Cut-flower growers disbud chrysanthemums by hand: a worker walks the bed and plucks the main bud from each stem. The work is seasonal and tiring, and hands are hard to find. A small firm wants to build, to order for one grower at a time, a disbudding robot that hangs from the greenhouse's overhead pipes, moves along the bed, finds each bud and plucks it.

It works 10 hours a day in damp, warm air, in full sun and after dark. People walk in the same beds, so they must be kept from its moving parts, and it must stop before it reaches them. No cable may hang in the crop or the path. One person must be able to open it for cleaning, and it must stay open by itself. If power fails, nothing may sink onto the plants.

| Need | Target or limit |
|---|---|
| Yearly volume | 10 |
| Factory cost | €60,000 |
| Planted width to reach | 3,600 mm |
| Bud height above soil | 500 to 1,300 mm |
| Unevenness of the crop across a bed | 200 mm |
| Rate | 5,000 buds an hour |
| Rated load at the gripper | 0.1 kg |
| Bed length, fed from one end | 65 m |
| Clear way between greenhouse columns | 5,300 mm |
| Mass on the trusses, with the pipe lengths under the machine | 450 kg at most |
| Supply | 400 V three-phase, 1,500 W |
| Travel after a stop signal | 200 mm at most |

Given by the greenhouse: two 51 mm steel pipes, 3,200 mm apart, their axes 4,300 mm above the soil. They hang from hooks 4 mm thick and 30 mm long that stand on top of the pipe. The trusses are 250 mm above the pipe's axis.

# The design

**How many heads, and how they hang**

The rate comes first. I allow a second a bud: roughly 0.2 s across, 0.2 s down, 0.1 s to shut, 0.2 s up, and the rest for settling and the cameras. One head then takes 3,600 an hour and misses 5,000. Two take 7,200.

The heads need a steady bridge over the bed. Ropes from the pipes would be the lightest lift. But 250 N of sideways thrust from one head on 300 kg, hung 2.4 m down, swings it 250/2,940 x 2,400 = 204 mm. I choose two telescoping steel columns, a 90 mm square tube inside a 100 mm one, both with 2 mm walls. At the lowest lift and a head's peak thrust of 750 N, the 1.57 m of column between pipe and upper guides bends about 3 mm. That is still enough to matter, so the controller limits acceleration and cameras on the tool make the last correction.

The cost aim rules out machined columns. Ordinary tube is not true enough to slide in tube, so sixteen acetal set screws in each outer tube are adjusted to the inner one as it is, then locked.

**Keeping it under 450 kg**

A hood shades the cameras and keeps hands out above its lower edge, and slit rubber fringes let stems pass below. It has about 18 m² of skin. In 0.91 mm aluminium that is 45 kg; in steel it would be 130 kg, and 85 kg more would take a machine that may weigh 390 kg past the limit. The frame is 6061 box, with main beams 60 x 120 x 2. Two stays from the columns carry the middle of the roof.

Batteries would avoid a cable, but 10 h at 1.5 kW is 15 kWh, or 100 kg of cells against 23 kg for a cable reel. At 390 kg that breaks the limit too. So a reel on the roof holds 80 m of cable. Three sheaves lead it up and lay it in a gutter beside one pipe, and about 75 m serves the bed. The highest point, the bracket of the top sheave, stands 206 mm above the pipe's axis.

**Axes**

Travel: each trolley hangs on four acetal rollers, tilted 35 degrees to either side so that the hooks pass between them. A 100 mm polyurethane wheel is sprung against the pipe's underside. With arm and pipe flexed, the spring gives 280 N x 235/110 = 598 N, less the weight of arm and motor, so about 560 N. Moving 365 kg at 1 m/s² plus rolling drag asks about 435 N. I count on 600 N from the two geared servos, and the tyres slip at about 680 N. A skidding stop at the lowest lift tips the machine with about 1,650 N m. Weight and wheel springs, acting at the rollers' 500 mm half spacing, hold (3,580 + 1,120) x 0.5 = 2,350 N m. A bearing on the wheel hub's neck keeps the wheel's load off the gearbox.

Lift: a Tr28x5 screw in each column, 1,000 mm of stroke. The bridge puts 1,470 N on each side, which asks 3.8 N m at 31% efficiency; the motor gives 9.4. A screw that inefficient can't be driven back by the load, so the bridge can't sink without power.

Cross: both carriages share one size 20 rail, each on its own toothed belt. 6 N m on a 23.9 mm pitch radius gives 250 N, or 14 m/s² for a 17.5 kg head. The belt, at 500 N a run, loads its pulley with 1,000 N, and I don't trust such a gearbox with more than about 700. A second bearing on the beam's front face takes an estimated 390 N. A head at 1.5 m/s carries 20 J, and its end stops are 30 J shock absorbers.

Short slide: 250 mm along the bed, so that a head can stay over a stem while the bridge creeps on. It has 75 N for about 10 kg.

Plunge: 300 mm. The motor stays on the slide and only two 16 mm rods with their rack, end plates and the tool move, about 4.9 kg. 3.5 N m on a pinion of 15.75 mm pitch radius gives 222 N against 48 N of weight. A rack would let the tool sink when power fails, so the motor has a brake of 3.9 N m, against the 0.8 N m that the weight asks.

Pincher: two fingers on a small rail, driven by racks on either side of one pinion, open 20 mm. They close along the bed, so the two cameras on the splayed arms look between them. Each finger has 20 N. Two LED boards on each tool plate light the buds after dark. Two nylon screws let the pincher and its cameras break away in a crash.

**Made ten times a year**

Ten sets pay for no mould. Most frame members are sawn box, drilled in jigs and TIG welded. Most plates, panels and brackets are laser-cut, and bent where they need it; round parts are turned. The two tool boxes are sintered in nylon and the lamp diffusers printed in resin. Steel weldments are galvanised against the damp; aluminium is painted, anodised or left bare.

Milling a 4.6 m beam straight for the cross rail would be costly. I use plain 60 x 120 x 5 box and set it straight with shims at four drop posts. Its 35 rail threads are drilled in one set-up, each within a zone of 0.8 mm, and the rail's 6 mm holes leave the M5 screws 1 mm of play.

Servos, rails, belts, bearings, scanners and locks are bought. The geared servos for travel, cross, short slide and plunge share one gearbox face.

**Power, people and access**

1,500 W is 2.2 A a phase, behind a 6 A breaker. From the slip ring the supply goes to a cabinet on the rear wall, with one drive for each of the ten servos. Leads run in two trays along the rear beam and through three energy chains to each head.

A laser scanner at front and rear trips 500 mm ahead. From 390 mm/s, 0.3 s of braking covers 59 mm, and an estimated 0.18 s of reaction 70 mm.

The front between the posts is a flap. Open, its 23 kg turn it down with about 120 N m; two 250 N gas springs at a 375 mm lever give 187 N m, so it stays up. One alone gives only 94 N m, so if either lost its gas, the flap would sink onto whoever is cleaning. The right one therefore carries a steel sleeve on its rod. When the rod is out, the sleeve tips onto the end of the spring's body and locks it, until a hand pushes it straight. Only one has it, because they stand 4.3 m apart, and a single person couldn't release two. A trial with the other spring empty must show that the flap's far end stays up. Two locks release it only when all axes stand.

Assembly starts with the welded frame. Then come the head beam, rail and heads, the columns, end frames and cable ways, the skin, reel and cabinet, and last the flap and trolleys. In service the spool comes off from the front, and the lift nut is greased through a plugged hole.

**Check against the brief**

- Planted width: met, 4,100 mm between the fingers' end positions.
- Bud height: met; the tips reach from 407 mm above the soil upward, past 1,300.
- Unevenness: missed where close neighbours differ by more than 54 mm, met only where the height changes gradually. The buds must pass under the frame's lower edge, and the tips reach 238 mm below that. The camera arms hang only 54 mm above the finger tips, so a close neighbour that is taller than that touches them first. To clear one 200 mm taller, the fingers would need another 146 mm, and the hood more height to lift them out of the crop. A question to the grower: do neighbouring stems differ by more than 54 mm?
- Rate: to be tested, 7,200 an hour expected.
- Gripper load: met at the plunge motor's rated force. That lifts the tool at about 35 m/s², so 0.1 kg pulls with 4.5 N, and two fingers at 20 N hold 12 N at a friction of 0.3. Whether 20 N a finger plucks every variety is to be tested.
- Bed length: met, about 75 m of usable cable. My layout shows one 3.4 m stretch of each pipe with its end stops; the bed's pipes continue them.
- Clear way: met, 4,795 mm over the outermost screw heads.
- Trusses: met, 44 mm free.
- Mass: to be weighed. My estimate is 338 kg with the pipe; a tally piece by piece runs nearer 390.
- Supply: 1,500 W by estimate, to be measured. That leaves no margin, so the loads of a full working cycle must be added up first.
- Stopping: to be tested, 130 mm expected on a dry pipe. The tyres' grip supposes a friction of 0.6; what condensation leaves of it must be measured.
- People: missed. Someone walking toward the machine at the 1,600 mm/s of ISO 13855 covers 770 mm in the 0.48 s it takes to stop, and the machine another 130, so the scanners must trip at 900 mm plus the standard's allowance for reach, not at 500. At the ends, which no scanner watches, a hand can reach the fingers through the fringe; that needs a guard or a sensor before release.
- Ten hours a day in damp heat and sun: not shown. The cabinet's temperature with its 55 m³/h fan, and the life of belts, bushings and chains at 36,000 buds a day for each head, are still to be calculated.
- Opening by one person, and staying open: met while both gas springs are sound; from the first few degrees on, they outlift the flap. If one is empty, the sleeve holds the open flap's right end; whether the left end stays up too is to be tested.
- Holding without power: met, by the lift screws and the plunge brakes.
- No cable in the crop or path: met; the supply lies in its gutter, and the other leads stay on the machine.
- Cost: not costed; every part must be priced against the €60,000. The set-screw guides, shimmed beam, shared rail and absence of moulds serve it.

The plunge rods run bare. Their bushings are sealed, but sap and dust on them need a season's trial.

I haven't yet put the longer fingers or the higher hood into the model that follows; they wait for the grower's answer. Until the scanners trip further out, the ends are guarded and the flap has passed its trial with one spring empty, I won't release the machine.

design.py (build123d, millimetres) builds the pieces and their assembly, and ends with product, the parts list, where each made piece names the folder of its shop programs. Part 1 of 6:

FILE: design.py
"""Chrysanthemum disbudding robot: a hooded bridge that hangs from two greenhouse rails, with two plucking heads.
x runs across the bed, y along it, z up from the lower edge of the fringes."""

import math
from collections import defaultdict

from build123d import *


# ---------------------------------------------------------------- sizes

# Stock sheet and plate
SKIN, T12, T15, T2, T3, T5, T6, T8, T10, T13 = 0.91, 1.21, 1.52, 1.9, 3.04, 4.76, 6.35, 7.94, 9.53, 12.7
BEND_R = {SKIN: 2, T12: 2, T15: 2, T2: 2, T3: 4, T5: 6}

# Screw holes
PITCH = {3: 0.5, 4: 0.7, 5: 0.8, 6: 1, 8: 1.25, 10: 1.5, 12: 1.75, 16: 2}
CLEAR = {3: 3.4, 4: 4.5, 5: 5.5, 6: 6.6, 8: 9, 10: 11, 12: 13.5}
PILOT, PANEL_HOLE = 3.8, 6.5  # for 4.8 tapping screws
ACCESS = {8: 16, 12: 21}  # lets a cap screw into a tube

# Bridge frame
HALF_W, TOP, SKIRT = 2200, 1318, 245
HALF_D = 650  # depth along the bed
TUBE, WALL, BEAM_H, BEAM_WALL = 60, 3, 120, 2
SLIM, SLIM_WALL = 30, 2
BEAM_Y, POST_X, BEAM_L, RIB_L = HALF_D - TUBE / 2, HALF_W + TUBE / 2, 2 * (HALF_W - T8), 2 * (HALF_D - TUBE)
CORNER_BOLTS = (-35, 0, 35)
CENTRE_RIB_X, RIB_X, HANGER_RIB_H, HANGER_RIB_WALL = 280, 900, 100, 3
END_X, STUB_SCREW_X = 2390, 2310
SENSOR_Z, SENSOR_W, SENSOR_SCREWS = 770, 110, (-18, 18)
SCANNER_Z, SCANNER_TILT, SCANNER_AT, SCANNER_TAB, SCANNER_SCREWS = {-1: 790, 1: 612}, 20, 75, 78, (-30, 30)  # its plane meets the crop 1.5 m or more ahead
WALL_POST_FOOT, SENSOR_LEAD_X, SENSOR_LEAD_Z = 660, 45, 1260
BRACE_LEG, BRACE_TAB, BRACE_SCREWS, BRACE_Y = 450, 50, (-13, 13), -BEAM_Y + 23  # a knee brace in each corner of the opening
CLEAT_LEG, CLEAT_H, CLEAT_SCREWS = 30, 44, (-12, 12)
RIVET_NUT_D, RIVET_NUT_L = 11, 16  # M8 rivet nuts

# Uprights and lift
UPRIGHT_X, OUTER, INNER, STEEL_WALL, STEEL_R = 1600, 100, 90, 2, 5
FOOT_Z, MOUTH_Z = 870, 2360
LIFT, LEAD = (-200, 800), 5
HANGER_RIB_X = UPRIGHT_X - OUTER / 2 - T6 - TUBE / 2
HANGER_Z = TOP - HANGER_RIB_H / 2
HANGER_BOLTS = [(y, z) for y in (-76, 76) for z in (-26, 26)]
MOUTH_W, MOUTH_SCREWS, WIPER_T, WIPER_GRIP = 124, [(x, y) for x in (-55, 55) for y in (-55, 55)], 2, 0.2
INNER_FOOT = FOOT_Z + LIFT[1]  # the inner tube's end, which is the upper stop
# Sixteen acetal screws guide each inner tube next to its corners; they are set to the tube as it is, and locked
GUIDE_PAD_Z, GUIDE_PAD_AT, GUIDE_PAD_D, GUIDE_PAD_L, GUIDE_PAD_PLAY = (INNER_FOOT - LIFT[0] + 25, MOUTH_Z - 30), (-32, 32), 16, 25, 0.05
NUT_Z = INNER_FOOT + 25  # underside of the nut plate
LEAD_D, NUT_D, NUT_FLANGE, NUT_FLANGE_T, NUT_L, NUT_PCD = 28, 38, 62, 12, 58, 50  # Tr28x5 to ISO 2904: core 22.5, nut's bore 23
NIPPLE_Z, GREASE_HOLE = NUT_Z + 40, 20  # at lift 0 a hole in both tubes lines up with the nut's nipple and wear gap
LIMIT_Z, BOSS_D, BOSS_L, SWITCH_GAP = (FOOT_Z + 25, INNER_FOOT - LIFT[0] - 15), 25, 10, 2  # the switches sense the inner tube to 4
LIMIT_Y = (0, 24)  # the switch for the lowest lift stands beside the track of the grease hole
SWITCH_L, SWITCH_NOSE = 50, BOSS_L + (OUTER - INNER) / 2 - SWITCH_GAP
HOUSING_D, HOUSING_H, HOUSING_PCD, HOUSING_SPIGOT, HOUSING_LIP, HOUSING_BORE = 104, 42, 90, 50, 6, 40  # with its ring
HOUSING_RING_H, HOUSING_TOP, SLINGER_D, SLINGER_TOP = 14, HOUSING_H + 12, 58, HOUSING_H + 16
BIG_BEARING, SMALL_BEARING = (20, 47, 20.6), (12, 32, 15.9)  # 3204 and 3201
LOCKNUT_H, SHAFT_THREAD = 6, 10
BEARING_Z = HOUSING_H - HOUSING_LIP - BIG_BEARING[2]
STAY_TOP, STAY_FOOT = (UPRIGHT_X - 85, 1610), (CENTRE_RIB_X, TOP + 40)
STAY_D, STAY_WALL, STAY_NECK, PLUG_HEAD, PLUG_L, EYE_W = 40, 2, 40, 8, 30, 16
SLEEVE_AT, SLEEVE_L = 170, 230
STAY_SPAN = math.dist(STAY_TOP, STAY_FOOT)
STAY_L = round(STAY_SPAN - 2 * (STAY_NECK + PLUG_HEAD))

# Trolleys, from the pipe's axis
RAIL_Z, PIPE_D, PIPE_L, TRAVEL, HOOK_L = 3700, 51, 3400, 1000, 250  # 51 mm greenhouse pipe
CHEEK_X, CHEEK_FOOT, CHEEK_SEAT, CHEEK_END, WING_W, TILT = 30, -140, 100, -72, 70, 35
ROLLER_Y = 500  # the rollers hold 2350 N m; a skidding stop at the lowest lift asks 1650
CHEEK_L = ROLLER_Y + WING_W / 2 + 5
WEB_L, WEB_TILT = math.hypot(CHEEK_L - CHEEK_SEAT, CHEEK_END - CHEEK_FOOT), math.degrees(math.atan2(CHEEK_END - CHEEK_FOOT, CHEEK_L - CHEEK_SEAT))
TREAD_R = PIPE_D / 2 + 1
ROLLER_D, ROLLER_W, WHEEL_D, WHEEL_W, HUB_D, GAUGE_D, GAUGE_W = 70, 22, 100, 24, 80, 64, 20
WHEEL_Z, GAUGE_Z, GAUGE_Y, GAUGE_SCREWS = -(PIPE_D + WHEEL_D) / 2, -(PIPE_D + GAUGE_D) / 2, 215, (-43, 43)
PIVOT_Y, GAUGE_PIVOT_Y, PIVOT_Z = 110, 305, -39  # the pivots lie close under the pipe, so that traction hardly changes the grip
PIVOT_D, BUSH_D, BUSH_LIP = 16, 18, 1
ARM_X = CHEEK_X + T5 + BUSH_LIP
SPRING_AT, SPRING_TOP, WHEEL_SPRING, GAUGE_SPRING = (72, 125), -50, (25, 3.5), (16, 1.4)  # outside and wire
TROLLEY_BOLTS = [(x, y) for x in (-62, 62) for y in (-56, 56)]
BUFFER_Z, BUFFER_L, TRAVEL_LIMIT_Z, TRAVEL_NOSE = -62, 30, -100, 10
FLANGE_Z = RAIL_Z + CHEEK_FOOT - 2 * T8  # underside of the inner tube's flange
TIE, TIE_BOLTS = 40, (105, 137)
LEAD_CLAMP_Z, LEAD_CLAMP_X, LEAD_CLAMP_Y = 3380, 12, 10

# Gearbox face, the same on all geared servos: pilot 40, four M5 on 52, keyed shaft 14
GEAR_PILOT, GEAR_PCD, SHAFT_D, SHAFT_COLLAR, KEY_W, KEYWAY = 40, 52, 14, 5, 5, 9.3
LONG_SHAFT, SHORT_SHAFT, WASHER_D = 40, 30, 18
SERVO_L = {"travel": 215, "cross": 200, "short": 180, "plunge": 200}

# Each drive wheel and cross pulley has a ball bearing that takes its side load off the gearbox
WHEEL_BEARING, PULLEY_BEARING = (25, 37, 7), (12, 24, 6)  # 6805 and 6901
SEAT_TIGHT, SEAT_PLAY = 0.01, 0.02  # the inner ring is pressed on; the outer one slides to its place, and is set with retaining compound
CARRIER_D, CARRIER_TOP, KEY_HOLE, HUB_RECESS = 64, 21, 11, 66
WHEEL_BEARING_Z = CARRIER_TOP - 1 - WHEEL_BEARING[2]
PULLEY_BEARING_Z = T5 + TUBE
JOURNAL_D, JOURNAL_END = 26, PULLEY_BEARING_Z + PULLEY_BEARING[2] + 0.5

# AT5 belts, 20 wide, on pulleys of 30 teeth
BELT_W, BELT_T, PULLEY_R, PULLEY_FLANGE, PULLEY_W, PULLEY_TEETH, BELT_PITCH = 20, 1.5, 23.25, 52, 25, 30, 5
BELT_LINE = 28  # from the gearbox face
AXLE_LINE, BELT_R = BELT_LINE - T5, PULLEY_R + BELT_T
AXLE_BASE = AXLE_LINE - SMALL_BEARING[2] / 2
AXLE_L = AXLE_BASE + SMALL_BEARING[2] - 0.3
CLAMP_T, CLAMP_SCREWS = 8, [(a, b) for a in (-14, 14) for b in (-14, 14)]

# Cross slides
HEAD_BEAM_Y, HEAD_BEAM_Z, HEAD_BEAM_L, HEAD_BEAM_WALL = -100, 760, 4600, 5
BEAM_FACE, BEAM_BACK, BEAM_TOP = HEAD_BEAM_Y - TUBE / 2, HEAD_BEAM_Y + TUBE / 2, HEAD_BEAM_Z + BEAM_H / 2
DROP_FOOT, DROP_BOLTS = 705, (HEAD_BEAM_Z - 30, HEAD_BEAM_Z + 30)
DROP_FACE = BEAM_BACK + T15  # a shim at each post, chosen from 0.5 to 3 thick, sets the rail straight
CROSS = (-50, 2050)  # of the right head; the left one mirrors it
HEAD_X, TOOL_Z = {1: 455, -1: 1910}, {1: 340, -1: 425}
# Profile rails: width, height, block width, length, height over all, screw pattern across and along, thread and its depth
GUIDE_20, GUIDE_15, GUIDE_12 = (20, 17.5, 44, 77.5, 30, 32, 36, 5, 6), (15, 15, 34, 61.4, 28, 26, 26, 4, 5), (12, 8, 27, 34.7, 13, 20, 15, 3, 3.5)
GUIDE_Z, GUIDE_L, GUIDE_SCREWS, BLOCKS_U = 785, 4160, range(-2040, 2041, 120), (-100, -20)  # in one length; every second hole is capped
GUIDE_POSITION = 0.8  # the zone of each of the rail's threads in the beam
CROSS_BELT_Z, CROSS_PULLEY_X, CROSS_IDLER_X = 860, 2285, 35
CROSS_BELT_Y = BEAM_BACK - AXLE_LINE
PLATE_BOLT_Z, MOTOR_PLATE_BOLTS, IDLER_PLATE_BOLTS = 790, (2220, 2275), (75, 130)
CLAMP_U, TONGUE_W = 160, 50
# At each end the belt arm meets a shock absorber M14 x 1.5; the foot of its stop lies under the belt
ABSORBER_D, ABSORBER_PITCH, ABSORBER_L, ABSORBER_STROKE, ABSORBER_Z = 14, 1.5, 67, 12, 11
CROSS_STOP_L, CROSS_STOP_W, CROSS_STOP_H, CROSS_STOP_FOOT, CROSS_STOP_SCREWS = 36, 22, 25, (40, 7), [(x, 22) for x in (-12, 12)]
CROSS_STOPS = [(x + CLAMP_U + s * (TONGUE_W / 2 + ABSORBER_STROKE + CROSS_STOP_L / 2), s) for x, s in zip(CROSS, (-1, 1))]
TROUGH_X, TROUGH_L, TROUGH_Z, TROUGH_W, TROUGH_SCREW_Z = 1180, 1900, 902, 64, 952
CHAIN_X, CHAIN_FEED_X, CHAIN_U, CHAIN_SHELF_Z, CHAIN_H, CHAIN_SCREWS = 800, 690, -180, 1064, 20, (-16, 16)
CHAIN_Y, CHAIN_D, CHAIN_L = DROP_FACE - TROUGH_W / 2, 26, 1150  # its two straight runs together
DAMPER_U, DAMPER_Z, DAMPER_L = -235, 870, 26  # the heads meet on their dampers, 80 before their motors would

# Short slides; u runs outboard from the plunge rods
CARRIAGE_BACK = BEAM_FACE - GUIDE_20[4]
CARRIAGE_Y = CARRIAGE_BACK - T13  # front of the carriage plate
ARM_U, ARM_Z, ARM_W, ARM_H, ARM_WALL, ARM_END = -73, 680, 50, 60, 5, -611
SHORT_Y, SHORT, SHORT_GUIDE_L, SHORT_SCREWS = -400, 125, 310, range(-120, 121, 60)
SHORT_PULLEY_Y, SHORT_IDLER_Y = -210, -580
SHORT_BELT_Z = ARM_Z + ARM_H / 2 + AXLE_LINE
FORK_Z, FORK_BOLTS = SHORT_BELT_Z + AXLE_LINE, [(u, y) for u in (-39, 39) for y in (-18, 18)]
# Each stop has two dampers, which meet the block on both sides of its slot for the rail
STOP_L, STOP_W, STOP_H, STOP_SCREWS, STOP_DAMPERS, SHORT_DAMPER_L = 34, 35, 20, (17, 27), [(0, y, 15) for y in (-11, 11)], 16
SHORT_STOPS = [(SHORT_Y + s * (SHORT + GUIDE_15[3] / 2 + SHORT_DAMPER_L), s) for s in (-1, 1)]
SURVEY, SURVEY_Z, SURVEY_SCREWS, HEAD_CLAMP = (124, 29, 36), 660, (-42, 42), (CHAIN_U, 950)
# The short slide's energy chain runs from a shelf on the arm to a bracket on the plunge body
SHORT_CHAIN_U, SHORT_CHAIN_Z, SHORT_CHAIN_L = -150, (ARM_Z - ARM_H / 2 + T3, 760), SHORT + 30
BRACKET_W, BRACKET_SCREWS = 50, [(v, 785) for v in (-18, 18)]

# Plunge axes; v runs along the bed
BODY_T, BODY_W, BODY_FOOT, BODY_TOP, CHANNEL_W, CHANNEL_FLOOR = 40, 134, 663, 872, 68, -8
ROD_D, ROD_V, ROD_L, ROD_BORE, BUSHING_D, BUSHING_L = 16, 50, 650, 21, 24, 30
RING_D, RING_T = 30, 20  # two buffer rings end the stroke each way
PLUNGE = (242, 542)  # height of the tool plate
PINION_Z, MODULE, PINION_TEETH, RACK, RACK_U, RACK_FIRST, RACK_GAPS = 840, 1.5, 21, 12, 4.5, 24, 74
PINION_R, PINION_W, BACKLASH = MODULE * PINION_TEETH / 2, 12.5, 0.1
RACK_V = PINION_R - MODULE + RACK / 2
PAD_V, PAD_H, PAD_SCREWS = RACK_V + RACK / 2 + 0.1, 20, (-16, 16)
COVER_SCREWS = [(v, z) for v in (-61, 61) for z in (BODY_FOOT + 50, BODY_TOP - 50)]
# The plunge's energy chain stands between the cover and a post on the tool plate
PLUNGE_CHAIN_U, PLUNGE_CHAIN_V, PLUNGE_CHAIN_Z, CHAIN_POST_H = BODY_T / 2 + T2, (-24, 46), 700, 75
CHAIN_POST_SCREWS = [(PLUNGE_CHAIN_U + 18, PLUNGE_CHAIN_V[1] + v) for v in (-12, 12)]

# Tool, from the top of the tool plate
TOOL_HALF, LAMP_U, LAMP_L, LAMP_W, LAMP_H, LAMP_WALL, LAMP_EARS = 158, 101, 110, 48, 40, 2, (-30, 30)
LED_U, LED_L, LED_W, LED_SCREWS, LAMP_LEAD_U, BOARD_T = 94, 86, 36, (-38, 38), 147, 1.6
BOX_U, BOX_L, BOX_W, BOX_H, BOX_EARS = -76, 80, 52, 42, (-31.5, 31.5)
TOOL_BOARD, BOARD_SCREWS, SPACER_H = (74, 46), [(u, v) for u in (-32.5, 32.5) for v in (-18.5, 18.5)], 6
BOX_PLUGS = {"trunk": (4, 14), "pincher": (4, -16), "inner lamp": (-31, 0), "outer lamp": (31, 0)}
BOX_SOCKETS = {"pincher": (0, -14), "inner lamp": (-28, 0), "outer lamp": (18, 12)}  # in the top of the box
TRUNK_Z, LAMP_HOLE = 26, 9  # the trunk's socket in the box's end; the hole passes the lamp's plug
SHEAR_SCREWS, HEEL_V = [(u, -42) for u in (-26, 26)], -70  # the camera plate's flange bears on the tool plate out to its heel
# The jaws close along v, so that both cameras look between the fingers
JAW_RAIL_Z, PINCH_Z, TIP_Z, JAW = -66, -102, -235, 10
JAW_RAIL_L, JAW_RAIL_SCREWS, JAW_BLOCK_V = 95, (-37.5, -12.5, 12.5, 37.5), 18
JAW_MODULE, JAW_TEETH, JAW_RACK, JAW_RACK_START, JAW_GAPS, JAW_SCREWS = 1, 18, (47, 8, 10), -14.1, range(-4, 4), (20.5, 28.5)
JAW_R = JAW_MODULE * JAW_TEETH / 2
JAW_SCREW_Z, JAW_STOP_D, JAW_STOP_L, JAW_MOTOR_SCREWS, JAW_MOTOR_L = JAW_R + 5, 6, 7, (-8.5, 8.5), 68
JAW_STOPS = [(s * (JAW_BLOCK_V + JAW + (GUIDE_12[3] + JAW_STOP_D) / 2), JAW_RAIL_Z - 10) for s in (-1, 1)]
PINCH_U = -T10 / 2 - GUIDE_12[4]  # face of the pincher's body
PLATE_V, PLATE_HALF, ARCH_HALF, ARCH_Z, PINCH_SCREWS = -14, 44, 30, -47, (-23, -39)  # the camera plate, by the face that carries the cameras
LEG_ROOT, LEG_END, LEG_W, CAMERA_AT, CAMERA_AIM, CAMERA_SCREWS = (44, -84), (178, -168), 26, (160, -157), 24, (-9, 9)

# Skin
PANEL_FOOT, SEAM, FRINGE_H, FRINGE_T = 272, 15, 270, 1.5
JOINT = 1  # between two panels
SLIT, SLIT_PITCH, SLIT_TOP = 2, 40, 30
STRIP_W, STRIP_T, STRIP_Z, STRIP_L = 22, 2, 258, 2180
STRIP_SCREWS = (-1000, -500, 0, 500, 1000)
FRINGE_SCREWS = [s * STRIP_L / 2 + x for s in (-1, 1) for x in STRIP_SCREWS]
END_FRINGE_SCREWS = (-500, 0, 500)
ROOF_Y, STAND_Y = (-215, 215), -100
ROOF_X = (140, 340, RIB_X, 1450, 1580, 2150)
WALL_X, WALL_TOP_Z, WALL_Z, SILL_Z = (140, 340, 900, 1500, 2150), TOP - 25, (450, 780, 1000), 290
SILL_X = (140, 410, 980, 1540, 2110)
COVER_FOOT, COVER_HEAD, COVER_Z = 2395, 2310, (400, 800, 1255, 1290)
COVER_TILT = math.degrees(math.atan2(COVER_FOOT - COVER_HEAD, TOP - PANEL_FOOT))
BUTTON_Y, BUTTON_Z, BUTTON_HOLE = (-605, 605), 1000, 22.5  # next to the cover's folds, where it is stiff
BEACON_AT, ROOF_LEADS, REEL_LEADS, GROMMET_HOLE = (1225, -470), (1440, 100), (-30, 40), 32
END_LEADS, EARTH_X = (1750, 100), 500
TRAY_X, TRAY_L, TRAY_W, TRAY_Z, TRAY_SCREW_Z, TRAY_SCREWS = 1250, 1840, 155, 1049, 1208, (-800, -270, 270, 800)

# Flap: a runs from the hinge to the front edge, n outward
FLAP_HALF, FLAP_L, FLAP_OPEN, HINGE_GAP = 2180, 1010, 78, 7
HINGE_Y, HINGE_Z, HINGE_X, HINGE_SCREWS = -HALF_D - HINGE_GAP, TOP - 35, (-1800, -550, 550, 1800), (-20, 20)
FLAP_REAR_A, FLAP_FRONT_A, FLAP_N = 23, FLAP_L - SLIM / 2, HINGE_GAP + SLIM / 2
FLAP_MID_A, FLAP_TUBE_L = (FLAP_REAR_A + FLAP_FRONT_A) / 2, FLAP_FRONT_A - FLAP_REAR_A - SLIM
FLAP_RIBS_X, FLAP_SKIN_X, FLAP_DROP, FLAP_BUFFER_Z = (85, 1085, FLAP_HALF - SLIM / 2), (40, 750, 1450, 2130), 255, 1210
BUMPER_L = 14
FLAP_WINDOW = (126, 124, 552)  # width, height and a of the window through which the scanner stands when the flap is shut
STRUT_FOOT, STRUT_EYE, STRUT_X, STRUT_EYE_W = (-612, 335), (380, -25), FLAP_RIBS_X[2] - T6 / 2, 15.6
LOCK, LOCK_Z, LOCK_SCREWS, TONGUE_SCREWS = (20, 40, 120), 400, (-25, 65), (-20, 20)  # a guard lock on each front post, by the height of its slot
LOCK_Y, BOLT_D, BOLT_THROW = -HALF_D + 22, 6, 10
TONGUE_A = HINGE_Z - LOCK_Z

# Reel: z runs forward from the back of the bearing housing
REEL_Z, REEL_D, DRUM_D, DRUM_W, SPOKES, SPOKE_W = 1660, 540, 344, 160, 6, 24
WOUND_D = 460  # over five layers of 13 turns, 82 m of 11.6 mm cable
STAND_FACE, STAND_HALF, STAND_BACK, GUSSET_X = -250, 278, -80, 45
REEL_MOTOR_AT, REEL_PCD, REEL_SHAFT_D, REEL_BORE, REEL_HUB_D, REEL_HUB_T, REEL_RATIO = (-345, 65), 48, 28, 13, 64, 8, 3
REEL_Y = STAND_FACE + T5 + HOUSING_H
REEL_HUB_Z = HOUSING_H + BELT_LINE + PULLEY_W / 2
REEL_BACK = REEL_HUB_Z + REEL_HUB_T
REEL_IDLER_AT, REEL_IDLER_SLOT = (-250, 0), 20

# The supply cable rises from a sheave on the roof, and two more on the tie lay it into the greenhouse's gutter
SHEAVE_D, SHEAVE_ROOT, SHEAVE_W, SHEAVE_GROOVE, SUPPLY_R, KEEPER_R, KEEPER_L = 160, 132, 22, 13, 72, 86, 35
SUPPLY_X, SUPPLY_Y = 1420, REEL_Y - REEL_BACK - T5 - DRUM_W / 2
GUTTER_X, GUTTER_Z, GUTTER_W, GUTTER_H = SUPPLY_X - 2 * SUPPLY_R, 3565, 60, 25
ROOF_SHEAVE, TOP_SHEAVE, LAY_SHEAVE = (SUPPLY_X - SUPPLY_R, TOP + KEEPER_R), (SUPPLY_X - SUPPLY_R, 3810), (SUPPLY_Y + SUPPLY_R, 3697)  # x, x and y, each with its z
SHEAVE_FACE, LAY_FACE = SUPPLY_Y + AXLE_LINE, GUTTER_X + AXLE_LINE
SHEAVE_SCREWS = [(HANGER_RIB_X - SEAM, y) for y in (-320, ROOF_Y[0])]
MAST_X, MAST_REACH, MAST_TILT = 1360, -TIE / 2 - SHEAVE_FACE - T5, 36

# Cabinet
CABINET, CABINET_Z, MOUNT_L, MOUNT_Z, BOARD_GAP = (800, 640, 240), 990, 20, (730, 1160), 20
CABINET_Y = HALF_D + SKIN + MOUNT_L
MOUNTING_Y = CABINET_Y + T15 + BOARD_GAP + T3  # face of the mounting plate
POWER_Z, SIGNAL_Z, ENTRY_Z, ENTRY_W, ENTRY_H = 1080, 1055, 1068, 510, 50
DRIVE_X, DRIVE_Z, DRIVE_EARS = range(-243, 244, 54), 1190, (-81, 81)  # 10 between the drives, 44 above them and 69 in front for their plugs
SIGNAL_X, ENTRY_SCREWS = range(-225, 226, 30), (-266, 266)
DIN_Z, DIN_L, DIN_SCREWS = (1000, 885, 760), 530, (-257, 257)
BOOK_X, BOOK_Z, BOOK_EARS = 345, 820, (-116, 116)
FAN_Z, FAN_HOLE, FAN_SCREWS, ISOLATOR_Z, EARTH_Z, SIDE_DEPTH = 1210, 124, (-68.5, 68.5), 1085, 1050, 95
LID_H, LID_SCREWS, GASKET_T, GASKET_FREE, DEVICE_HOLE = 24, (-300, 0, 300), 4, 6, 5.2
CONTROLS, CONTROL_DEPTH, ANTENNA_X, LID_EARTH_X = {"Start button": 1010, "Reset button": 950, "Key switch": 890, "Pendant socket": 830}, 175, 330, 340

X, Y, Z = Vector(1, 0, 0), Vector(0, 1, 0), Vector(0, 0, 1)
ON_BASE = (Align.CENTER, Align.CENTER, Align.MIN)
FLAP_OUT = Vector(0, -1, 0).rotate(Axis.X, -FLAP_OPEN)  # out of the open flap, and along it
FLAP_A = Vector(0, 0, -1).rotate(Axis.X, -FLAP_OPEN)
SIDES = {1: "right", -1: "left"}


# ---------------------------------------------------------------- features

def both(values):
    return [s * v for s in (-1, 1) for v in values]


def polar(r, degrees):
    return r * math.cos(math.radians(degrees)), r * math.sin(math.radians(degrees))


def circle_of(pcd, count=4, start=45):
    return [polar(pcd / 2, start + 360 * k / count) for k in range(count)]


def box_section(plane, w, h, wall, r=0):
    with BuildSketch(plane) as section:
        if r:
            RectangleRounded(w, h, r)
            RectangleRounded(w - 2 * wall, h - 2 * wall, r - wall, mode=Mode.SUBTRACT)
        else:
            Rectangle(w, h)
            Rectangle(w - 2 * wall, h - 2 * wall, mode=Mode.SUBTRACT)
    return section.sketch


def outline(points, r=0, plane=Plane.XY):
    """A polygon, its corners rounded."""
    with BuildSketch(plane) as sketch:
        with BuildLine():
            Polyline(*points, close=True)
        make_face()
        if r:
            fillet(sketch.vertices(), r)
    return sketch.sketch


def turned(profile):
    """Revolves (radius, z) points about z."""
    revolve(outline(profile, plane=Plane.XZ), Axis.Z)


def holes(d, points):
    with Locations(*points):
        Circle(d / 2, mode=Mode.SUBTRACT)


def slots(d, travel, points, rotation=0):
    with Locations(*points):
        SlotCenterToCenter(travel, d, rotation, mode=Mode.SUBTRACT)


def window(w, h, r, points):
    with Locations(*points):
        RectangleRounded(w, h, r, mode=Mode.SUBTRACT)


def boss(d, length, way, points, mode=Mode.ADD):
    with Locations(*[Plane(Vector(p), z_dir=way) for p in points]):
        Cylinder(d / 2, length, align=ON_BASE, mode=mode)


def drill(d, depth, way, points):
    boss(d, depth, way, points, Mode.SUBTRACT)


def blind_tap(d, depth, way, points):
    """A thread, and its core hole two and a half pitches deeper."""
    drill(d, depth, way, points)
    drill(round(d - PITCH[d] + 0.01, 1), depth + 2.5 * PITCH[d], way, points)


def block(x, y, z, mode=Mode.ADD):
    """A box between two x, two y and two z."""
    with Locations((sum(x) / 2, sum(y) / 2, sum(z) / 2)):
        Box(abs(x[1] - x[0]), abs(y[1] - y[0]), abs(z[1] - z[0]), mode=mode)


def span(size, middle=0):
    return middle - size / 2, middle + size / 2


def setback(t, angle=90, outside=False):
    """From the start of a bend to the corner in which its inner, or outer, faces would meet."""
    return (BEND_R[t] + t * outside) * math.tan(math.radians(angle / 2))


def fold(plane, at, out, width, t, angle=90):
    """Bends the sheet that lies on plane upward, along the edge through at; gives the plane of the flange, its y running outward."""
    start, up = plane.from_local_coords(at), plane.z_dir
    along = (plane.x_dir * out[0] + plane.y_dir * out[1]).cross(up)
    hinge = Axis(start + up * (t + BEND_R[t]), along)
    with BuildSketch(Plane(start + up * (t / 2), along, along.cross(up))) as section:
        Rectangle(width, t)
    revolve(section.sketch, hinge, angle)
    normal = up.rotate(Axis((0, 0, 0), along), angle)
    return Plane(hinge.position - normal * (t + BEND_R[t]), along, normal)


def flat(plane, points):
    """Where points of the piece lie in a sketch on plane."""
    return [(p.X, p.Y) for p in (plane.to_local_coords(Vector(p)) for p in points)]


def lip(plane, width, length, t):
    extrude(outline([(-width / 2, 0), (width / 2, 0), (width / 2, length), (-width / 2, length)], plane=plane), t, dir=plane.z_dir)


def gear_outline(plane, module, teeth):
    """Involute teeth, 20 degrees, one of them on +x."""
    pitch, step = module * teeth / 2, 360 / teeth
    base, root, tip = pitch * math.cos(math.radians(20)), pitch - 1.25 * module, pitch + module
    involute = lambda r: math.degrees(math.tan(a := math.acos(min(base / r, 1))) - a)
    half = lambda r: math.degrees((math.pi * module - 2 * BACKLASH) / 4 / pitch) + involute(pitch) - involute(r)
    with BuildLine() as tooth:
        for s in (-1, 1):
            Polyline(polar(root, s * (half(base) + 0.1 * step)), polar(root + 0.3 * module, s * half(base)), polar(base, s * half(base)))
            ThreePointArc(*[polar(r, s * half(r)) for r in (base, (base + tip) / 2, tip)])
        ThreePointArc(*[polar(tip, s * half(tip)) for s in (-1, 0, 1)])
        Line(polar(root, half(base) + 0.1 * step), polar(root, 0.9 * step - half(base)))
    with BuildSketch(plane) as sketch:
        make_face([edge.rotate(Axis.Z, k * step) for k in range(teeth) for edge in tooth.edges()])
    return sketch.sketch


def rack_outline(plane, module, ends, height, gaps):
    """The side of a rack along the plane's x; y points into it from the pitch line."""
    half = lambda depth: math.pi * module / 4 - depth * math.tan(math.radians(20))
    teeth = [(x + s * half(d * module), d * module) for x in sorted(gaps) for s, d in ((-1, -1), (-1, 1.25), (1, 1.25), (1, -1))]
    return outline([(ends[0], height - module), (ends[0], -module), *teeth, (ends[1], -module), (ends[1], height - module)], plane=plane)


def keyway(z):
    block((0, KEYWAY), span(KEY_W), z, Mode.SUBTRACT)


def gearbox_holes(at):
    holes(GEAR_PILOT + 0.5, [at])
    holes(CLEAR[5], [(at[0] + x, at[1] + y) for x, y in circle_of(GEAR_PCD)])


# ---------------------------------------------------------------- bridge frame
# Tubes of the roof frame have their origin in the middle of the top face.

def hung(plane, h):
    return Plane((0, 0, -h / 2), plane.x_dir, plane.z_dir)


def make_front_beam():
    with BuildPart() as beam:
        extrude(box_section(hung(Plane.YZ, BEAM_H), TUBE, BEAM_H, BEAM_WALL), BEAM_L / 2, both=True)
        drill(PILOT, BEAM_WALL, -Z, [(x, 0, 0) for x in both(ROOF_X)])
        drill(PILOT, BEAM_WALL, Y, [(x + dx, -TUBE / 2, HINGE_Z - FLAP_REAR_A - TOP) for x in HINGE_X for dx in HINGE_SCREWS])
        drill(5, BEAM_WALL, Y, [(x, -TUBE / 2, FLAP_BUFFER_Z - TOP) for x in both(FLAP_RIBS_X[1:2])])
        drill(PILOT, BEAM_WALL, Z, [(x, 0, -BEAM_H) for x in both([HALF_W - BRACE_LEG + d for d in BRACE_SCREWS])])
        drill(12, BEAM_WALL, -Y, [(-SENSOR_LEAD_X, TUBE / 2, SENSOR_LEAD_Z - TOP)])
        drill(12, BEAM_WALL, Z, [(-SENSOR_LEAD_X, (SLIM - TUBE) / 2, -BEAM_H)])
    return beam.part


def make_rear_beam():
    with BuildPart() as beam:
        extrude(box_section(hung(Plane.YZ, BEAM_H), TUBE, BEAM_H, BEAM_WALL), BEAM_L / 2, both=True)
        drill(PILOT, BEAM_WALL, -Z, [(x, 0, 0) for x in both(ROOF_X)])
        drill(PILOT, BEAM_WALL, -Y, [(x, TUBE / 2, WALL_TOP_Z - TOP) for x in both(WALL_X)])
        drill(RIVET_NUT_D, BEAM_WALL, -Y, [(-EARTH_X, TUBE / 2, WALL_TOP_Z - TOP)])
        drill(PILOT, BEAM_WALL, Y, [(x, -TUBE / 2, TRAY_SCREW_Z - TOP) for x in both([TRAY_X + dx for dx in TRAY_SCREWS])])
    return beam.part


def make_beam_end_plate():
    with BuildPart() as plate:
        with BuildSketch():
            Rectangle(TUBE, BEAM_H)
            holes(8, [(0, z) for z in CORNER_BOLTS])
        extrude(amount=T8 / 2, both=True)
    return plate.part


def make_centre_rib():
    with BuildPart() as rib:
        extrude(box_section(hung(Plane.XZ, TUBE), TUBE, TUBE, WALL), RIB_L / 2, both=True)
        drill(PILOT, WALL, -Z, [(x, y, 0) for x in both([SEAM]) for y in (*ROOF_Y, STAND_Y)])
    return rib.part


def make_rib():
    with BuildPart() as rib:
        extrude(box_section(hung(Plane.XZ, SLIM), SLIM, SLIM, SLIM_WALL), RIB_L / 2, both=True)
        drill(PILOT, SLIM_WALL, -Z, [(0, y, 0) for y in ROOF_Y])
    return rib.part


def make_hanger_rib():
    with BuildPart() as rib:
        extrude(box_section(hung(Plane.XZ, HANGER_RIB_H), TUBE, HANGER_RIB_H, HANGER_RIB_WALL), RIB_L / 2, both=True)
        drill(PILOT, HANGER_RIB_WALL, -Z, [(x, y, 0) for x in both([SEAM]) for y in ROOF_Y] + [(-SEAM, SHEAVE_SCREWS[0][1], 0)])
        drill(CLEAR[12], HANGER_RIB_WALL, -X, [(TUBE / 2, y, HANGER_Z - TOP + z) for y, z in HANGER_BOLTS])
        drill(ACCESS[12], HANGER_RIB_WALL, X, [(-TUBE / 2, y, HANGER_Z - TOP + z) for y, z in HANGER_BOLTS])
    return rib.part


def drop_post(rib_h):
    with BuildPart() as post:
        extrude(box_section(Plane.XY, TUBE, TUBE, WALL), TOP - rib_h - DROP_FOOT)
        drill(CLEAR[8], WALL, Y, [(0, -TUBE / 2, z - DROP_FOOT) for z in DROP_BOLTS])
        drill(ACCESS[8], WALL, -Y, [(0, TUBE / 2, z - DROP_FOOT) for z in DROP_BOLTS])
        drill(PILOT, WALL, Y, [(0, -TUBE / 2, TROUGH_SCREW_Z - DROP_FOOT)])
    return post.part


def make_inner_drop_post():
    return drop_post(TUBE)


def make_outer_drop_post():
    return drop_post(HANGER_RIB_H)


def make_beam_shim():
    with BuildPart() as shim:
        with BuildSketch():
            RectangleRounded(TUBE - 4, BEAM_H - 20, 3)
            holes(CLEAR[8] + 1, [(0, z - HEAD_BEAM_Z) for z in DROP_BOLTS])
        extrude(amount=T15)
    return shim.part


def make_wall_post():
    foot = WALL_POST_FOOT
    with BuildPart() as post:
        extrude(box_section(Plane.XY, TUBE, TUBE, SLIM_WALL), TOP - BEAM_H - foot)
        drill(PILOT, SLIM_WALL, -Y, [(x, TUBE / 2, z - foot) for x in both([SEAM]) for z in WALL_Z if z > foot])
        drill(CLEAR[8], SLIM_WALL, -Y, [(0, TUBE / 2, z - foot) for z in MOUNT_Z])
        drill(ACCESS[8], SLIM_WALL, Y, [(0, -TUBE / 2, z - foot) for z in MOUNT_Z])
    return post.part


def make_sill():
    middle = SKIRT + TUBE / 2
    with BuildPart() as sill:
        extrude(box_section(Plane.YZ, SLIM, TUBE, SLIM_WALL), HALF_W - 2, both=True)
        drill(PILOT, SLIM_WALL, -Y, [(x, SLIM / 2, STRIP_Z - middle) for x in FRINGE_SCREWS])
        drill(PILOT, SLIM_WALL, -Y, [(x, SLIM / 2, SILL_Z - middle) for x in both(SILL_X)])
        drill(PILOT, SLIM_WALL, Y, [(x, -SLIM / 2, z) for x in both([HALF_W - SEAM]) for z in CLEAT_SCREWS])
    return sill.part


def make_sill_cleat():
    """Its outer faces lie in x = 0 and z = 0."""
    back = setback(T2, outside=True)
    with BuildPart() as cleat:
        block((-CLEAT_LEG, -back), span(CLEAT_H), (0, T2))
        lip(fold(Plane.XY, (-back, 0), (1, 0), CLEAT_H, T2), CLEAT_H, CLEAT_LEG - back, T2)
        drill(PANEL_HOLE, T2, Z, [(-SEAM, y, 0) for y in CLEAT_SCREWS])
        drill(PANEL_HOLE, T2, -X, [(0, y, SEAM) for y in CLEAT_SCREWS])
    return cleat.part


def make_knee_brace():
    """The origin is the corner between beam and post; x runs along the one and y along the other. It lies on z = 0."""
    back, near, far, hole = setback(T3, outside=True), BRACE_LEG - BRACE_TAB / 2, BRACE_LEG + BRACE_TAB / 2, BRACE_Y + BEAM_Y
    half = [(near, back + 4), (near, back), (far, back), (far, back + 4)]
    with BuildPart() as brace:
        extrude(outline(half + [(y, x) for x, y in reversed(half)]), T3, dir=Z)
        for along, out in ((X, -Y), (Y, -X)):
            lip(fold(Plane.XY, along * BRACE_LEG - out * back, (out.X, out.Y), BRACE_TAB, T3), BRACE_TAB, hole + 10 - back, T3)
            drill(PANEL_HOLE, T3, -out, [along * (BRACE_LEG + d) + Z * hole for d in BRACE_SCREWS])
    return brace.part


def make_sensor_post():
    with BuildPart() as post:
        extrude(box_section(Plane.XY, TUBE, SLIM, SLIM_WALL), TOP - BEAM_H - SENSOR_Z)
        drill(PILOT, SLIM_WALL, Y, [(x, -SLIM / 2, SCANNER_Z[-1] + SCANNER_TAB - SENSOR_Z) for x in SENSOR_SCREWS])
    return post.part


def make_scanner_bar():
    with BuildPart() as bar:
        extrude(box_section(Plane.YZ, SLIM, TUBE, SLIM_WALL), CENTRE_RIB_X - TUBE / 2, both=True)
        drill(PILOT, SLIM_WALL, -Y, [(x, SLIM / 2, 0) for x in SENSOR_SCREWS])
    return bar.part


def make_scanner_bracket():
    """Its tab lies on z = 0, with y up; the scanner hangs under the sloping flange."""
    with BuildPart() as bracket:
        with BuildSketch() as sketch:
            Rectangle(TUBE - 4, SCANNER_TAB + 12, align=(Align.CENTER, Align.MIN))
            fillet(sketch.vertices().group_by(Axis.Y)[-1], 5)
            holes(PANEL_HOLE, [(x, SCANNER_TAB) for x in SENSOR_SCREWS])
        extrude(amount=T3)
        with BuildSketch(flange := fold(Plane.XY, (0, 0), (0, -1), TUBE - 4, T3, 90 - SCANNER_TILT)) as sketch:
            Rectangle(TUBE - 4, SCANNER_AT + SCANNER_SCREWS[1] + 10, align=(Align.CENTER, Align.MIN))
            fillet(sketch.vertices().group_by(Axis.Y)[-1], 8)
            holes(CLEAR[5], [(0, SCANNER_AT + d) for d in SCANNER_SCREWS])
        extrude(amount=T3, dir=flange.z_dir)
    return bracket.part


def stay_eye(reach):
    """A lug with its hole at the origin, standing on a face reach below it."""
    with BuildPart() as lug:
        with BuildSketch():
            Polygon((-24, -reach), (24, -reach), (19, 0), (-19, 0), align=None)
            Circle(19)
            holes(12.5, [(0, 0)])
        extrude(amount=T6 / 2, both=True)
    return lug.part


def make_stay_foot():
    return stay_eye(STAY_FOOT[1] - TOP)


def end_post(wall, skin_x):
    """Origin at the foot; +x is outboard. Screw holes go through both faces, so one post serves both ends."""
    with BuildPart() as post:
        extrude(box_section(Plane.XY, TUBE, TUBE, wall), TOP - SKIRT)
        drill(CLEAR[8], wall, X, [(-TUBE / 2, 0, TOP - BEAM_H / 2 + z - SKIRT) for z in CORNER_BOLTS])
        drill(ACCESS[8], wall, -X, [(TUBE / 2, 0, TOP - BEAM_H / 2 + z - SKIRT) for z in CORNER_BOLTS])
        drill(PILOT, TUBE, Y, [(SEAM, -TUBE / 2, z - SKIRT) for z in COVER_Z])
        if skin_x:
            drill(PILOT, TUBE, Y, [(skin_x, -TUBE / 2, z - SKIRT) for z in WALL_Z])
            drill(PILOT, wall, X, [(-TUBE / 2, y, TUBE / 2 + z) for y in both([SEAM]) for z in CLEAT_SCREWS])
        else:
            drill(PILOT, wall, X, [(-TUBE / 2, y, LOCK_Z + z - SKIRT) for y in both([LOCK_Y + BEAM_Y]) for z in LOCK_SCREWS])
            drill(PILOT, wall, X, [(-TUBE / 2, 0, TOP - BEAM_H - BRACE_LEG + z - SKIRT) for z in BRACE_SCREWS])
    return post.part


def make_front_post():
    return end_post(WALL, None)


def make_rear_post():
    return end_post(SLIM_WALL, -SEAM)


def make_top_rail():
    with BuildPart() as rail:
        extrude(box_section(hung(Plane.XZ, SLIM), TUBE, SLIM, SLIM_WALL), RIB_L / 2, both=True)
        drill(PILOT, SLIM_WALL, -Z, [(x, y, 0) for x in both([SEAM]) for y in ROOF_Y])
    return rail.part


def make_low_rail():
    with BuildPart() as rail:
        extrude(box_section(Plane.XZ, SLIM, SLIM, SLIM_WALL), HALF_D - JOINT, both=True)
        drill(PILOT, SLIM_WALL, -X, [(SLIM / 2, y, STRIP_Z - SKIRT - SLIM / 2) for y in END_FRINGE_SCREWS])
    return rail.part


def make_stub():
    with BuildPart() as stub:
        extrude(box_section(Plane.YZ, SLIM, TUBE, SLIM_WALL), STUB_SCREW_X - HALF_W - TUBE, both=True)
        drill(PILOT, SLIM_WALL, -Y, [(0, SLIM / 2, z - SKIRT - TUBE / 2) for z in (STRIP_Z, SILL_Z)])
    return stub.part


def make_strut_boss():
    with BuildPart() as stud:
        boss(25, HALF_W - STRUT_X, Z, [(0, 0, 0)])
        drill(8, HALF_W - STRUT_X, Z, [(0, 0, 0)])
    return stud.part


# ---------------------------------------------------------------- skin

def roof_screws(x0, x1):
    """The screws of the roof panel between two x of the right half."""
    ribs = [x for x in (x0 + SEAM, RIB_X, x1 - SEAM) if x0 < x < x1]
    return [(x, y) for x in ribs for y in ROOF_Y] + [(x, y) for x in both(ROOF_X) if x0 < x < x1 for y in both([BEAM_Y])]


def wall_screws(x0, x1):
    return [(x, z) for x in (x0 + SEAM, x1 - SEAM) for z in WALL_Z if z > DROP_FOOT or x > HALF_W] + [(x, WALL_TOP_Z) for x in both(WALL_X) if x0 < x < x1]


STAND_SCREWS = [(x, y) for x in both([CENTRE_RIB_X - SEAM]) for y in (ROOF_Y[0], STAND_Y)]


def panel(x, y):
    with Locations((sum(x) / 2, sum(y) / 2)):
        RectangleRounded(x[1] - x[0] - JOINT, y[1] - y[0], 2)


def make_centre_roof_panel():
    with BuildPart() as sheet:
        with BuildSketch():
            panel(both([CENTRE_RIB_X]), both([HALF_D]))
            holes(PANEL_HOLE, set(roof_screws(-CENTRE_RIB_X, CENTRE_RIB_X) + STAND_SCREWS))
            window(60, 20, 3, [(x, 0) for x in both([CENTRE_RIB_X])])
            holes(GROMMET_HOLE, [REEL_LEADS])
        extrude(amount=SKIN / 2, both=True)
    return sheet.part


def roof_panel(fittings):
    with BuildPart() as sheet:
        with BuildSketch():
            panel((CENTRE_RIB_X, HANGER_RIB_X), both([HALF_D]))
            holes(PANEL_HOLE, roof_screws(CENTRE_RIB_X, HANGER_RIB_X))
            window(60, 20, 3, [(CENTRE_RIB_X, 0)])
            if fittings:
                holes(BUTTON_HOLE, [BEACON_AT])
                holes(GROMMET_HOLE, [ROOF_LEADS])
                holes(PANEL_HOLE, SHEAVE_SCREWS[:1])
        extrude(amount=SKIN / 2, both=True)
    return sheet.part


def make_left_roof_panel():
    return roof_panel(False)


def make_right_roof_panel():
    return roof_panel(True)


def make_end_roof_panel():
    with BuildPart() as sheet:
        with BuildSketch():
            panel((HANGER_RIB_X, POST_X), both([HALF_D]))
            holes(PANEL_HOLE, roof_screws(HANGER_RIB_X, POST_X))
            window(2 * OUTER, OUTER + 6, 6, [(UPRIGHT_X - OUTER / 2 + 3, 0)])  # the upright
            holes(GROMMET_HOLE, [END_LEADS])
        extrude(amount=SKIN / 2, both=True)
    return sheet.part


def make_centre_wall_panel():
    with BuildPart() as sheet:
        with BuildSketch():
            panel(both([CENTRE_RIB_X]), (PANEL_FOOT, TOP))
            holes(PANEL_HOLE, wall_screws(-CENTRE_RIB_X, CENTRE_RIB_X) + [(x, SILL_Z) for x in both(SILL_X[:1])])
            holes(PANEL_HOLE, [(x, SCANNER_Z[1] + SCANNER_TAB) for x in SENSOR_SCREWS])
            holes(CLEAR[8] + 1, [(x, z) for x in both([CENTRE_RIB_X]) for z in MOUNT_Z])
            window(ENTRY_W, ENTRY_H + 10, 10, [(0, ENTRY_Z)])
        extrude(amount=SKIN / 2, both=True)
    return sheet.part


def make_wall_panel():
    with BuildPart() as sheet:
        with BuildSketch():
            panel((CENTRE_RIB_X, POST_X), (PANEL_FOOT, TOP))
            holes(PANEL_HOLE, wall_screws(CENTRE_RIB_X, POST_X) + [(x, SILL_Z) for x in SILL_X[1:]])
            holes(CLEAR[8] + 1, [(CENTRE_RIB_X, z) for z in MOUNT_Z])
            window(22, 40, 6, [(EARTH_X, WALL_TOP_Z - 7)])  # the earth lug lies on the bare beam
        extrude(amount=SKIN / 2, both=True)
    return sheet.part


COVER_UP = Vector(COVER_HEAD - COVER_FOOT, 0, TOP - PANEL_FOOT).normalized()
COVER_OUT = Y.cross(COVER_UP)
COVER_FACE = Plane(Vector(COVER_FOOT, 0, PANEL_FOOT) + COVER_OUT * SKIN, -Y, -COVER_OUT)  # its y runs up the slope
COVER_SCREWS_XZ = [(POST_X + SEAM, z) for z in COVER_Z] + [(STUB_SCREW_X, SILL_Z)]
BUTTONS = [COVER_FACE.origin + COVER_UP * (BUTTON_Z - PANEL_FOOT) + Y * y for y in BUTTON_Y]


def make_end_cover():
    half = HALF_D - setback(SKIN)
    rise = math.dist((COVER_FOOT, PANEL_FOOT), (COVER_HEAD, TOP)) - setback(SKIN, 90 - COVER_TILT)
    with BuildPart() as cover:
        with BuildSketch(COVER_FACE):
            Rectangle(2 * half, rise, align=(Align.CENTER, Align.MIN))
            holes(BUTTON_HOLE, flat(COVER_FACE, BUTTONS))
        extrude(amount=SKIN)
        for s in (-1, 1):
            side = fold(COVER_FACE, (s * half, (rise - 2) / 2), (s, 0), rise - 2, SKIN)
            edge = [(s * (rise - 2) / 2, 0), (-s * (rise - 2) / 2, 0)]
            top = side.from_local_coords(edge[1]).Z
            with BuildSketch(side):
                add(outline([*edge, *flat(side, [(POST_X + JOINT, 0, top), (POST_X + JOINT, 0, PANEL_FOOT)])]))
                holes(PANEL_HOLE, flat(side, [(x, 0, z) for x, z in COVER_SCREWS_XZ]))
            extrude(amount=SKIN, dir=side.z_dir)
        roof = fold(COVER_FACE, (0, rise), (0, 1), 2 * half - 4, SKIN, 90 - COVER_TILT)
        lip(roof, 2 * half - 4, roof.origin.X - POST_X - JOINT, SKIN)
        drill(PANEL_HOLE, SKIN, Z, [(POST_X + SEAM, y, TOP) for y in ROOF_Y])
    return cover.part


def make_tow_hook():
    with BuildPart() as hook:
        with BuildSketch():
            add(outline([(-60, 15), (140, 15), (140, -75), (116, -75), (116, -12), (14, -12), (14, -49), (-14, -49), (-14, -12), (-60, -12)], 6))
            holes(PANEL_HOLE, [(0, 0), (0, COVER_Z[-2] - COVER_Z[-1])])
        extrude(amount=T8 / 2, both=True)
    return hook.part


def fringe(x, screws, drop=STRIP_Z):
    """Rubber, slit into strips; y = 0 is the line of its screws."""
    count, head = round((x[1] - x[0]) / SLIT_PITCH), FRINGE_H - STRIP_Z
    slits = [(x[0] + (x[1] - x[0]) * k / count + s * SLIT / 2, y) for k in range(1, count) for s, y in ((-1, -drop), (-1, -SLIT_TOP), (1, -SLIT_TOP), (1, -drop))]
    with BuildPart() as sheet:
        with BuildSketch():
            add(outline([(x[0], head), (x[0], -drop), *slits, (x[1], -drop), (x[1], head)]))
            holes(PANEL_HOLE, [(at, 0) for at in screws])
        extrude(amount=FRINGE_T / 2, both=True)
    return sheet.part


def make_front_fringe():
    return fringe(span(STRIP_L - JOINT), STRIP_SCREWS, FLAP_DROP)


def make_rear_fringe():
    return fringe((JOINT / 2 - STRIP_L / 2, POST_X - STRIP_L / 2), STRIP_SCREWS)


def make_end_fringe():
    return fringe(both([HALF_D]), END_FRINGE_SCREWS)


def make_corner_fringe():
    return fringe(span(2 * (END_X - STUB_SCREW_X) - JOINT), [0])

def make_clamp_strip():
    with BuildPart() as strip:
        with BuildSketch():
            Rectangle(STRIP_L - JOINT, STRIP_W)
            holes(PANEL_HOLE, [(x, 0) for x in STRIP_SCREWS])
        extrude(amount=STRIP_T)
    return strip.part


END_STRIP_FACE = Plane((END_X + FRINGE_T + T2, 0, 0), -Y, -X)


def make_end_clamp_strip():
    face, half = END_STRIP_FACE, HALF_D + FRINGE_T - setback(T2)
    with BuildPart() as strip:
        with BuildSketch(face):
            Rectangle(2 * half, STRIP_W)
            holes(PANEL_HOLE, [(y, 0) for y in END_FRINGE_SCREWS])
        extrude(amount=T2)
        for s in (-1, 1):
            lip(leg := fold(face, (s * half, 0), (s, 0), STRIP_W, T2), STRIP_W, leg.origin.X - POST_X - 5, T2)
        for s in (-1, 1):
            drill(PANEL_HOLE, T2, Y * s, [(STUB_SCREW_X, s * (HALF_D + FRINGE_T), 0)])
    return strip.part


def channel(length, width, back, front, t):
    """A U along x; the outside of its back flange lies in y = 0, its floor on z = 0."""
    flat_w = width - 2 * setback(t, outside=True)
    block(span(length), span(flat_w, -width / 2), (0, t))
    for s, height in ((1, back), (-1, front)):
        lip(fold(Plane.XY, (0, -width / 2 + s * flat_w / 2), (0, s), length, t), length, height - setback(t, outside=True), t)


def make_cable_tray():
    with BuildPart() as tray:
        channel(TRAY_L, TRAY_W, TRAY_SCREW_Z - TRAY_Z + 10, 26, T12)
        drill(PANEL_HOLE, T12, -Y, [(x, 0, TRAY_SCREW_Z - TRAY_Z + T12) for x in TRAY_SCREWS])
        with BuildSketch(Plane.XZ), Locations((0, 85)), GridLocations(260, 1, 7, 1):
            RectangleRounded(220, 115, 15)
        extrude(amount=T12, mode=Mode.SUBTRACT)
        with BuildSketch(), Locations((0, -TRAY_W / 2)), GridLocations(130, 1, 13, 1):
            RectangleRounded(90, 115, 15)  # the rungs between take the cable ties
        extrude(amount=T12, mode=Mode.SUBTRACT)
    return tray.part


def make_chain_trough():
    with BuildPart() as trough:
        channel(TROUGH_L, TROUGH_W, TROUGH_SCREW_Z - TROUGH_Z + 12, 20, T12)
        drill(PANEL_HOLE, T12, -Y, [(x, 0, TROUGH_SCREW_Z - TROUGH_Z) for x in both([TROUGH_X - CENTRE_RIB_X, HANGER_RIB_X - TROUGH_X])])
        drill(PILOT, T12, Z, [(x + dx, -TROUGH_W / 2, 0) for x in both([TROUGH_X - CHAIN_X]) for dx in CHAIN_SCREWS])
        with BuildSketch(Plane.XZ), Locations(*[(x, T12 + CHAIN_H) for x in both([TROUGH_X - CHAIN_FEED_X])]):
            SlotCenterToCenter(44, 22)
        extrude(amount=T12, mode=Mode.SUBTRACT)
    return trough.part


# ---------------------------------------------------------------- flap: x across, y along a, z along n

def flap_tube():
    extrude(box_section(Plane.YZ, SLIM, SLIM, SLIM_WALL), FLAP_HALF, both=True)
    drill(PILOT, SLIM_WALL, -Z, [(x, 0, SLIM / 2) for x in both(FLAP_SKIN_X)])


def make_flap_hinge_tube():
    with BuildPart() as tube:
        flap_tube()
        drill(PILOT, SLIM_WALL, Z, [(x + dx, 0, -SLIM / 2) for x in HINGE_X for dx in HINGE_SCREWS])
    return tube.part


def make_flap_edge_tube():
    with BuildPart() as tube:
        flap_tube()
        drill(PILOT, SLIM_WALL, -Y, [(x, SLIM / 2, 0) for x in FRINGE_SCREWS])
    return tube.part


def make_flap_rib():
    with BuildPart() as tube:
        extrude(box_section(Plane.XZ, SLIM, SLIM, SLIM_WALL), FLAP_TUBE_L / 2, both=True)
        drill(PILOT, SLIM_WALL, -Z, [(0, 0, SLIM / 2)])
        drill(PILOT, SLIM_WALL, Z, [(0, TONGUE_A - FLAP_MID_A + a, -SLIM / 2) for a in TONGUE_SCREWS])
    return tube.part


def make_flap_lug():
    reach = HINGE_GAP - STRUT_EYE[1]
    with BuildPart() as lug:
        with BuildSketch():
            Polygon((-14, 0), (14, 0), (25, reach), (-25, reach), align=None)
            Circle(14)
            holes(8.5, [(0, 0)])
        extrude(amount=T6 / 2, both=True)
    return lug.part


FLAP_SCREWS = [(x, a) for x in FLAP_SKIN_X for a in (FLAP_REAR_A, FLAP_FRONT_A)] + [(x, FLAP_MID_A) for x in FLAP_RIBS_X]


def make_flap_panel():
    with BuildPart() as sheet:
        with BuildSketch():
            panel((0, FLAP_HALF), (-2, FLAP_L + FRINGE_T + STRIP_T))
            holes(PANEL_HOLE, FLAP_SCREWS)
            window(*FLAP_WINDOW[:2], 8, [(0, FLAP_WINDOW[2])])
        extrude(amount=SKIN / 2, both=True)
    return sheet.part


# ---------------------------------------------------------------- uprights: +x is inboard

def guide_pads(way):
    """Where the guide screws pass the face of the outer tube that looks that way."""
    return [way * (OUTER / 2) + Z.cross(way) * at + Z * z for z in GUIDE_PAD_Z for at in GUIDE_PAD_AT]


def make_outer_upright():
    with BuildPart() as tube:
        extrude(box_section(Plane.XY, OUTER, OUTER, STEEL_WALL, STEEL_R), MOUTH_Z - FOOT_Z)
        for way in (X, Y, -X, -Y):
            drill(GUIDE_PAD_D + 1, STEEL_WALL, -way, [at - Z * FOOT_Z for at in guide_pads(way)])
        drill(12.5, STEEL_WALL, X, [(-OUTER / 2, y, z - FOOT_Z) for y, z in zip(LIMIT_Y, LIMIT_Z)])
        drill(GREASE_HOLE, STEEL_WALL, X, [(-OUTER / 2, 0, NIPPLE_Z - FOOT_Z)])
    return tube.part


def tapped_boss(d):
    with BuildPart() as stud:
        boss(BOSS_D, BOSS_L, Z, [(0, 0, 0)])
        drill(d, BOSS_L, Z, [(0, 0, 0)])
    return stud.part


def make_switch_boss():
    return tapped_boss(12)


def make_pad_boss():
    return tapped_boss(GUIDE_PAD_D)


def make_inner_upright():
    with BuildPart() as tube:
        extrude(box_section(Plane.XY, INNER, INNER, STEEL_WALL, STEEL_R), FLANGE_Z - INNER_FOOT)
        for way in (Y, -Y):
            drill(PILOT, STEEL_WALL, -way, [way * (INNER / 2) + Z * (LEAD_CLAMP_Z - INNER_FOOT)])
        drill(GREASE_HOLE, STEEL_WALL, X, [(-INNER / 2, 0, NIPPLE_Z - INNER_FOOT)])
    return tube.part


def make_hanger_flange():
    with BuildPart() as plate:
        with BuildSketch():
            RectangleRounded(196, 90, 8)
            holes(CLEAR[12], HANGER_BOLTS)
            window(70, 44, 10, [(0, 0)])  # vents the lap for galvanising
        extrude(amount=T6 / 2, both=True)
    return plate.part


def make_upright_foot():
    with BuildPart() as plate:
        with BuildSketch():
            RectangleRounded(OUTER + 10, OUTER + 10, 8)
            holes(HOUSING_SPIGOT + 0.5, [(0, 0)])
            holes(6, circle_of(HOUSING_PCD))
            holes(9, circle_of(HOUSING_D + 12))  # drains, below the top of the housing's spigot
        extrude(amount=T6 / 2, both=True)
    return plate.part


def make_nut_plate():
    """It is welded into the inner tube, and the nut's flange bears on its top. The cut corners drain the tube."""
    side = INNER - 2 * STEEL_WALL - 0.2
    with BuildPart() as plate:
        with BuildSketch() as sketch:
            Rectangle(side, side)
            chamfer(sketch.vertices(), 12)
            holes(NUT_D + 0.6, [(0, 0)])
            holes(CLEAR[6], circle_of(NUT_PCD))
        extrude(amount=T6 / 2, both=True)
    return plate.part


def make_stop_washer():
    with BuildPart() as washer:
        with BuildSketch():
            Circle(NUT_D / 2 + 1)
            holes(CLEAR[12], [(0, 0)])
        extrude(amount=T6)
    return washer.part


def make_top_flange():
    with BuildPart() as plate:
        with BuildSketch():
            add(outline([(-82, -76), (82, -76), (82, -40), (152, -22), (152, 22), (82, 40), (82, 76), (-82, 76)], 8))
            holes(CLEAR[12], TROLLEY_BOLTS)
            holes(8, [(x, 0) for x in TIE_BOLTS])
            holes(NUT_FLANGE + 10, [(0, 0)])  # the screw and its nut go in here; the trolley's base covers it
        extrude(amount=T8 / 2, both=True)
    return plate.part


def make_stay_lug():
    return stay_eye(UPRIGHT_X - OUTER / 2 - STAY_TOP[0])


def mouth_ring(opening, r, hole, t):
    with BuildPart() as ring:
        with BuildSketch():
            RectangleRounded(MOUTH_W, MOUTH_W, 7)
            window(opening, opening, r, [(0, 0)])
            holes(hole, MOUTH_SCREWS)
        extrude(amount=t)
    return ring.part


def make_mouth_flange():
    return mouth_ring(OUTER + 0.2, STEEL_R, 5, T5)


def make_wiper():
    return mouth_ring(INNER - 2 * WIPER_GRIP, STEEL_R - WIPER_GRIP, CLEAR[5], WIPER_T)


def make_wiper_clamp():
    return mouth_ring(INNER + 8, STEEL_R, CLEAR[5], T8)
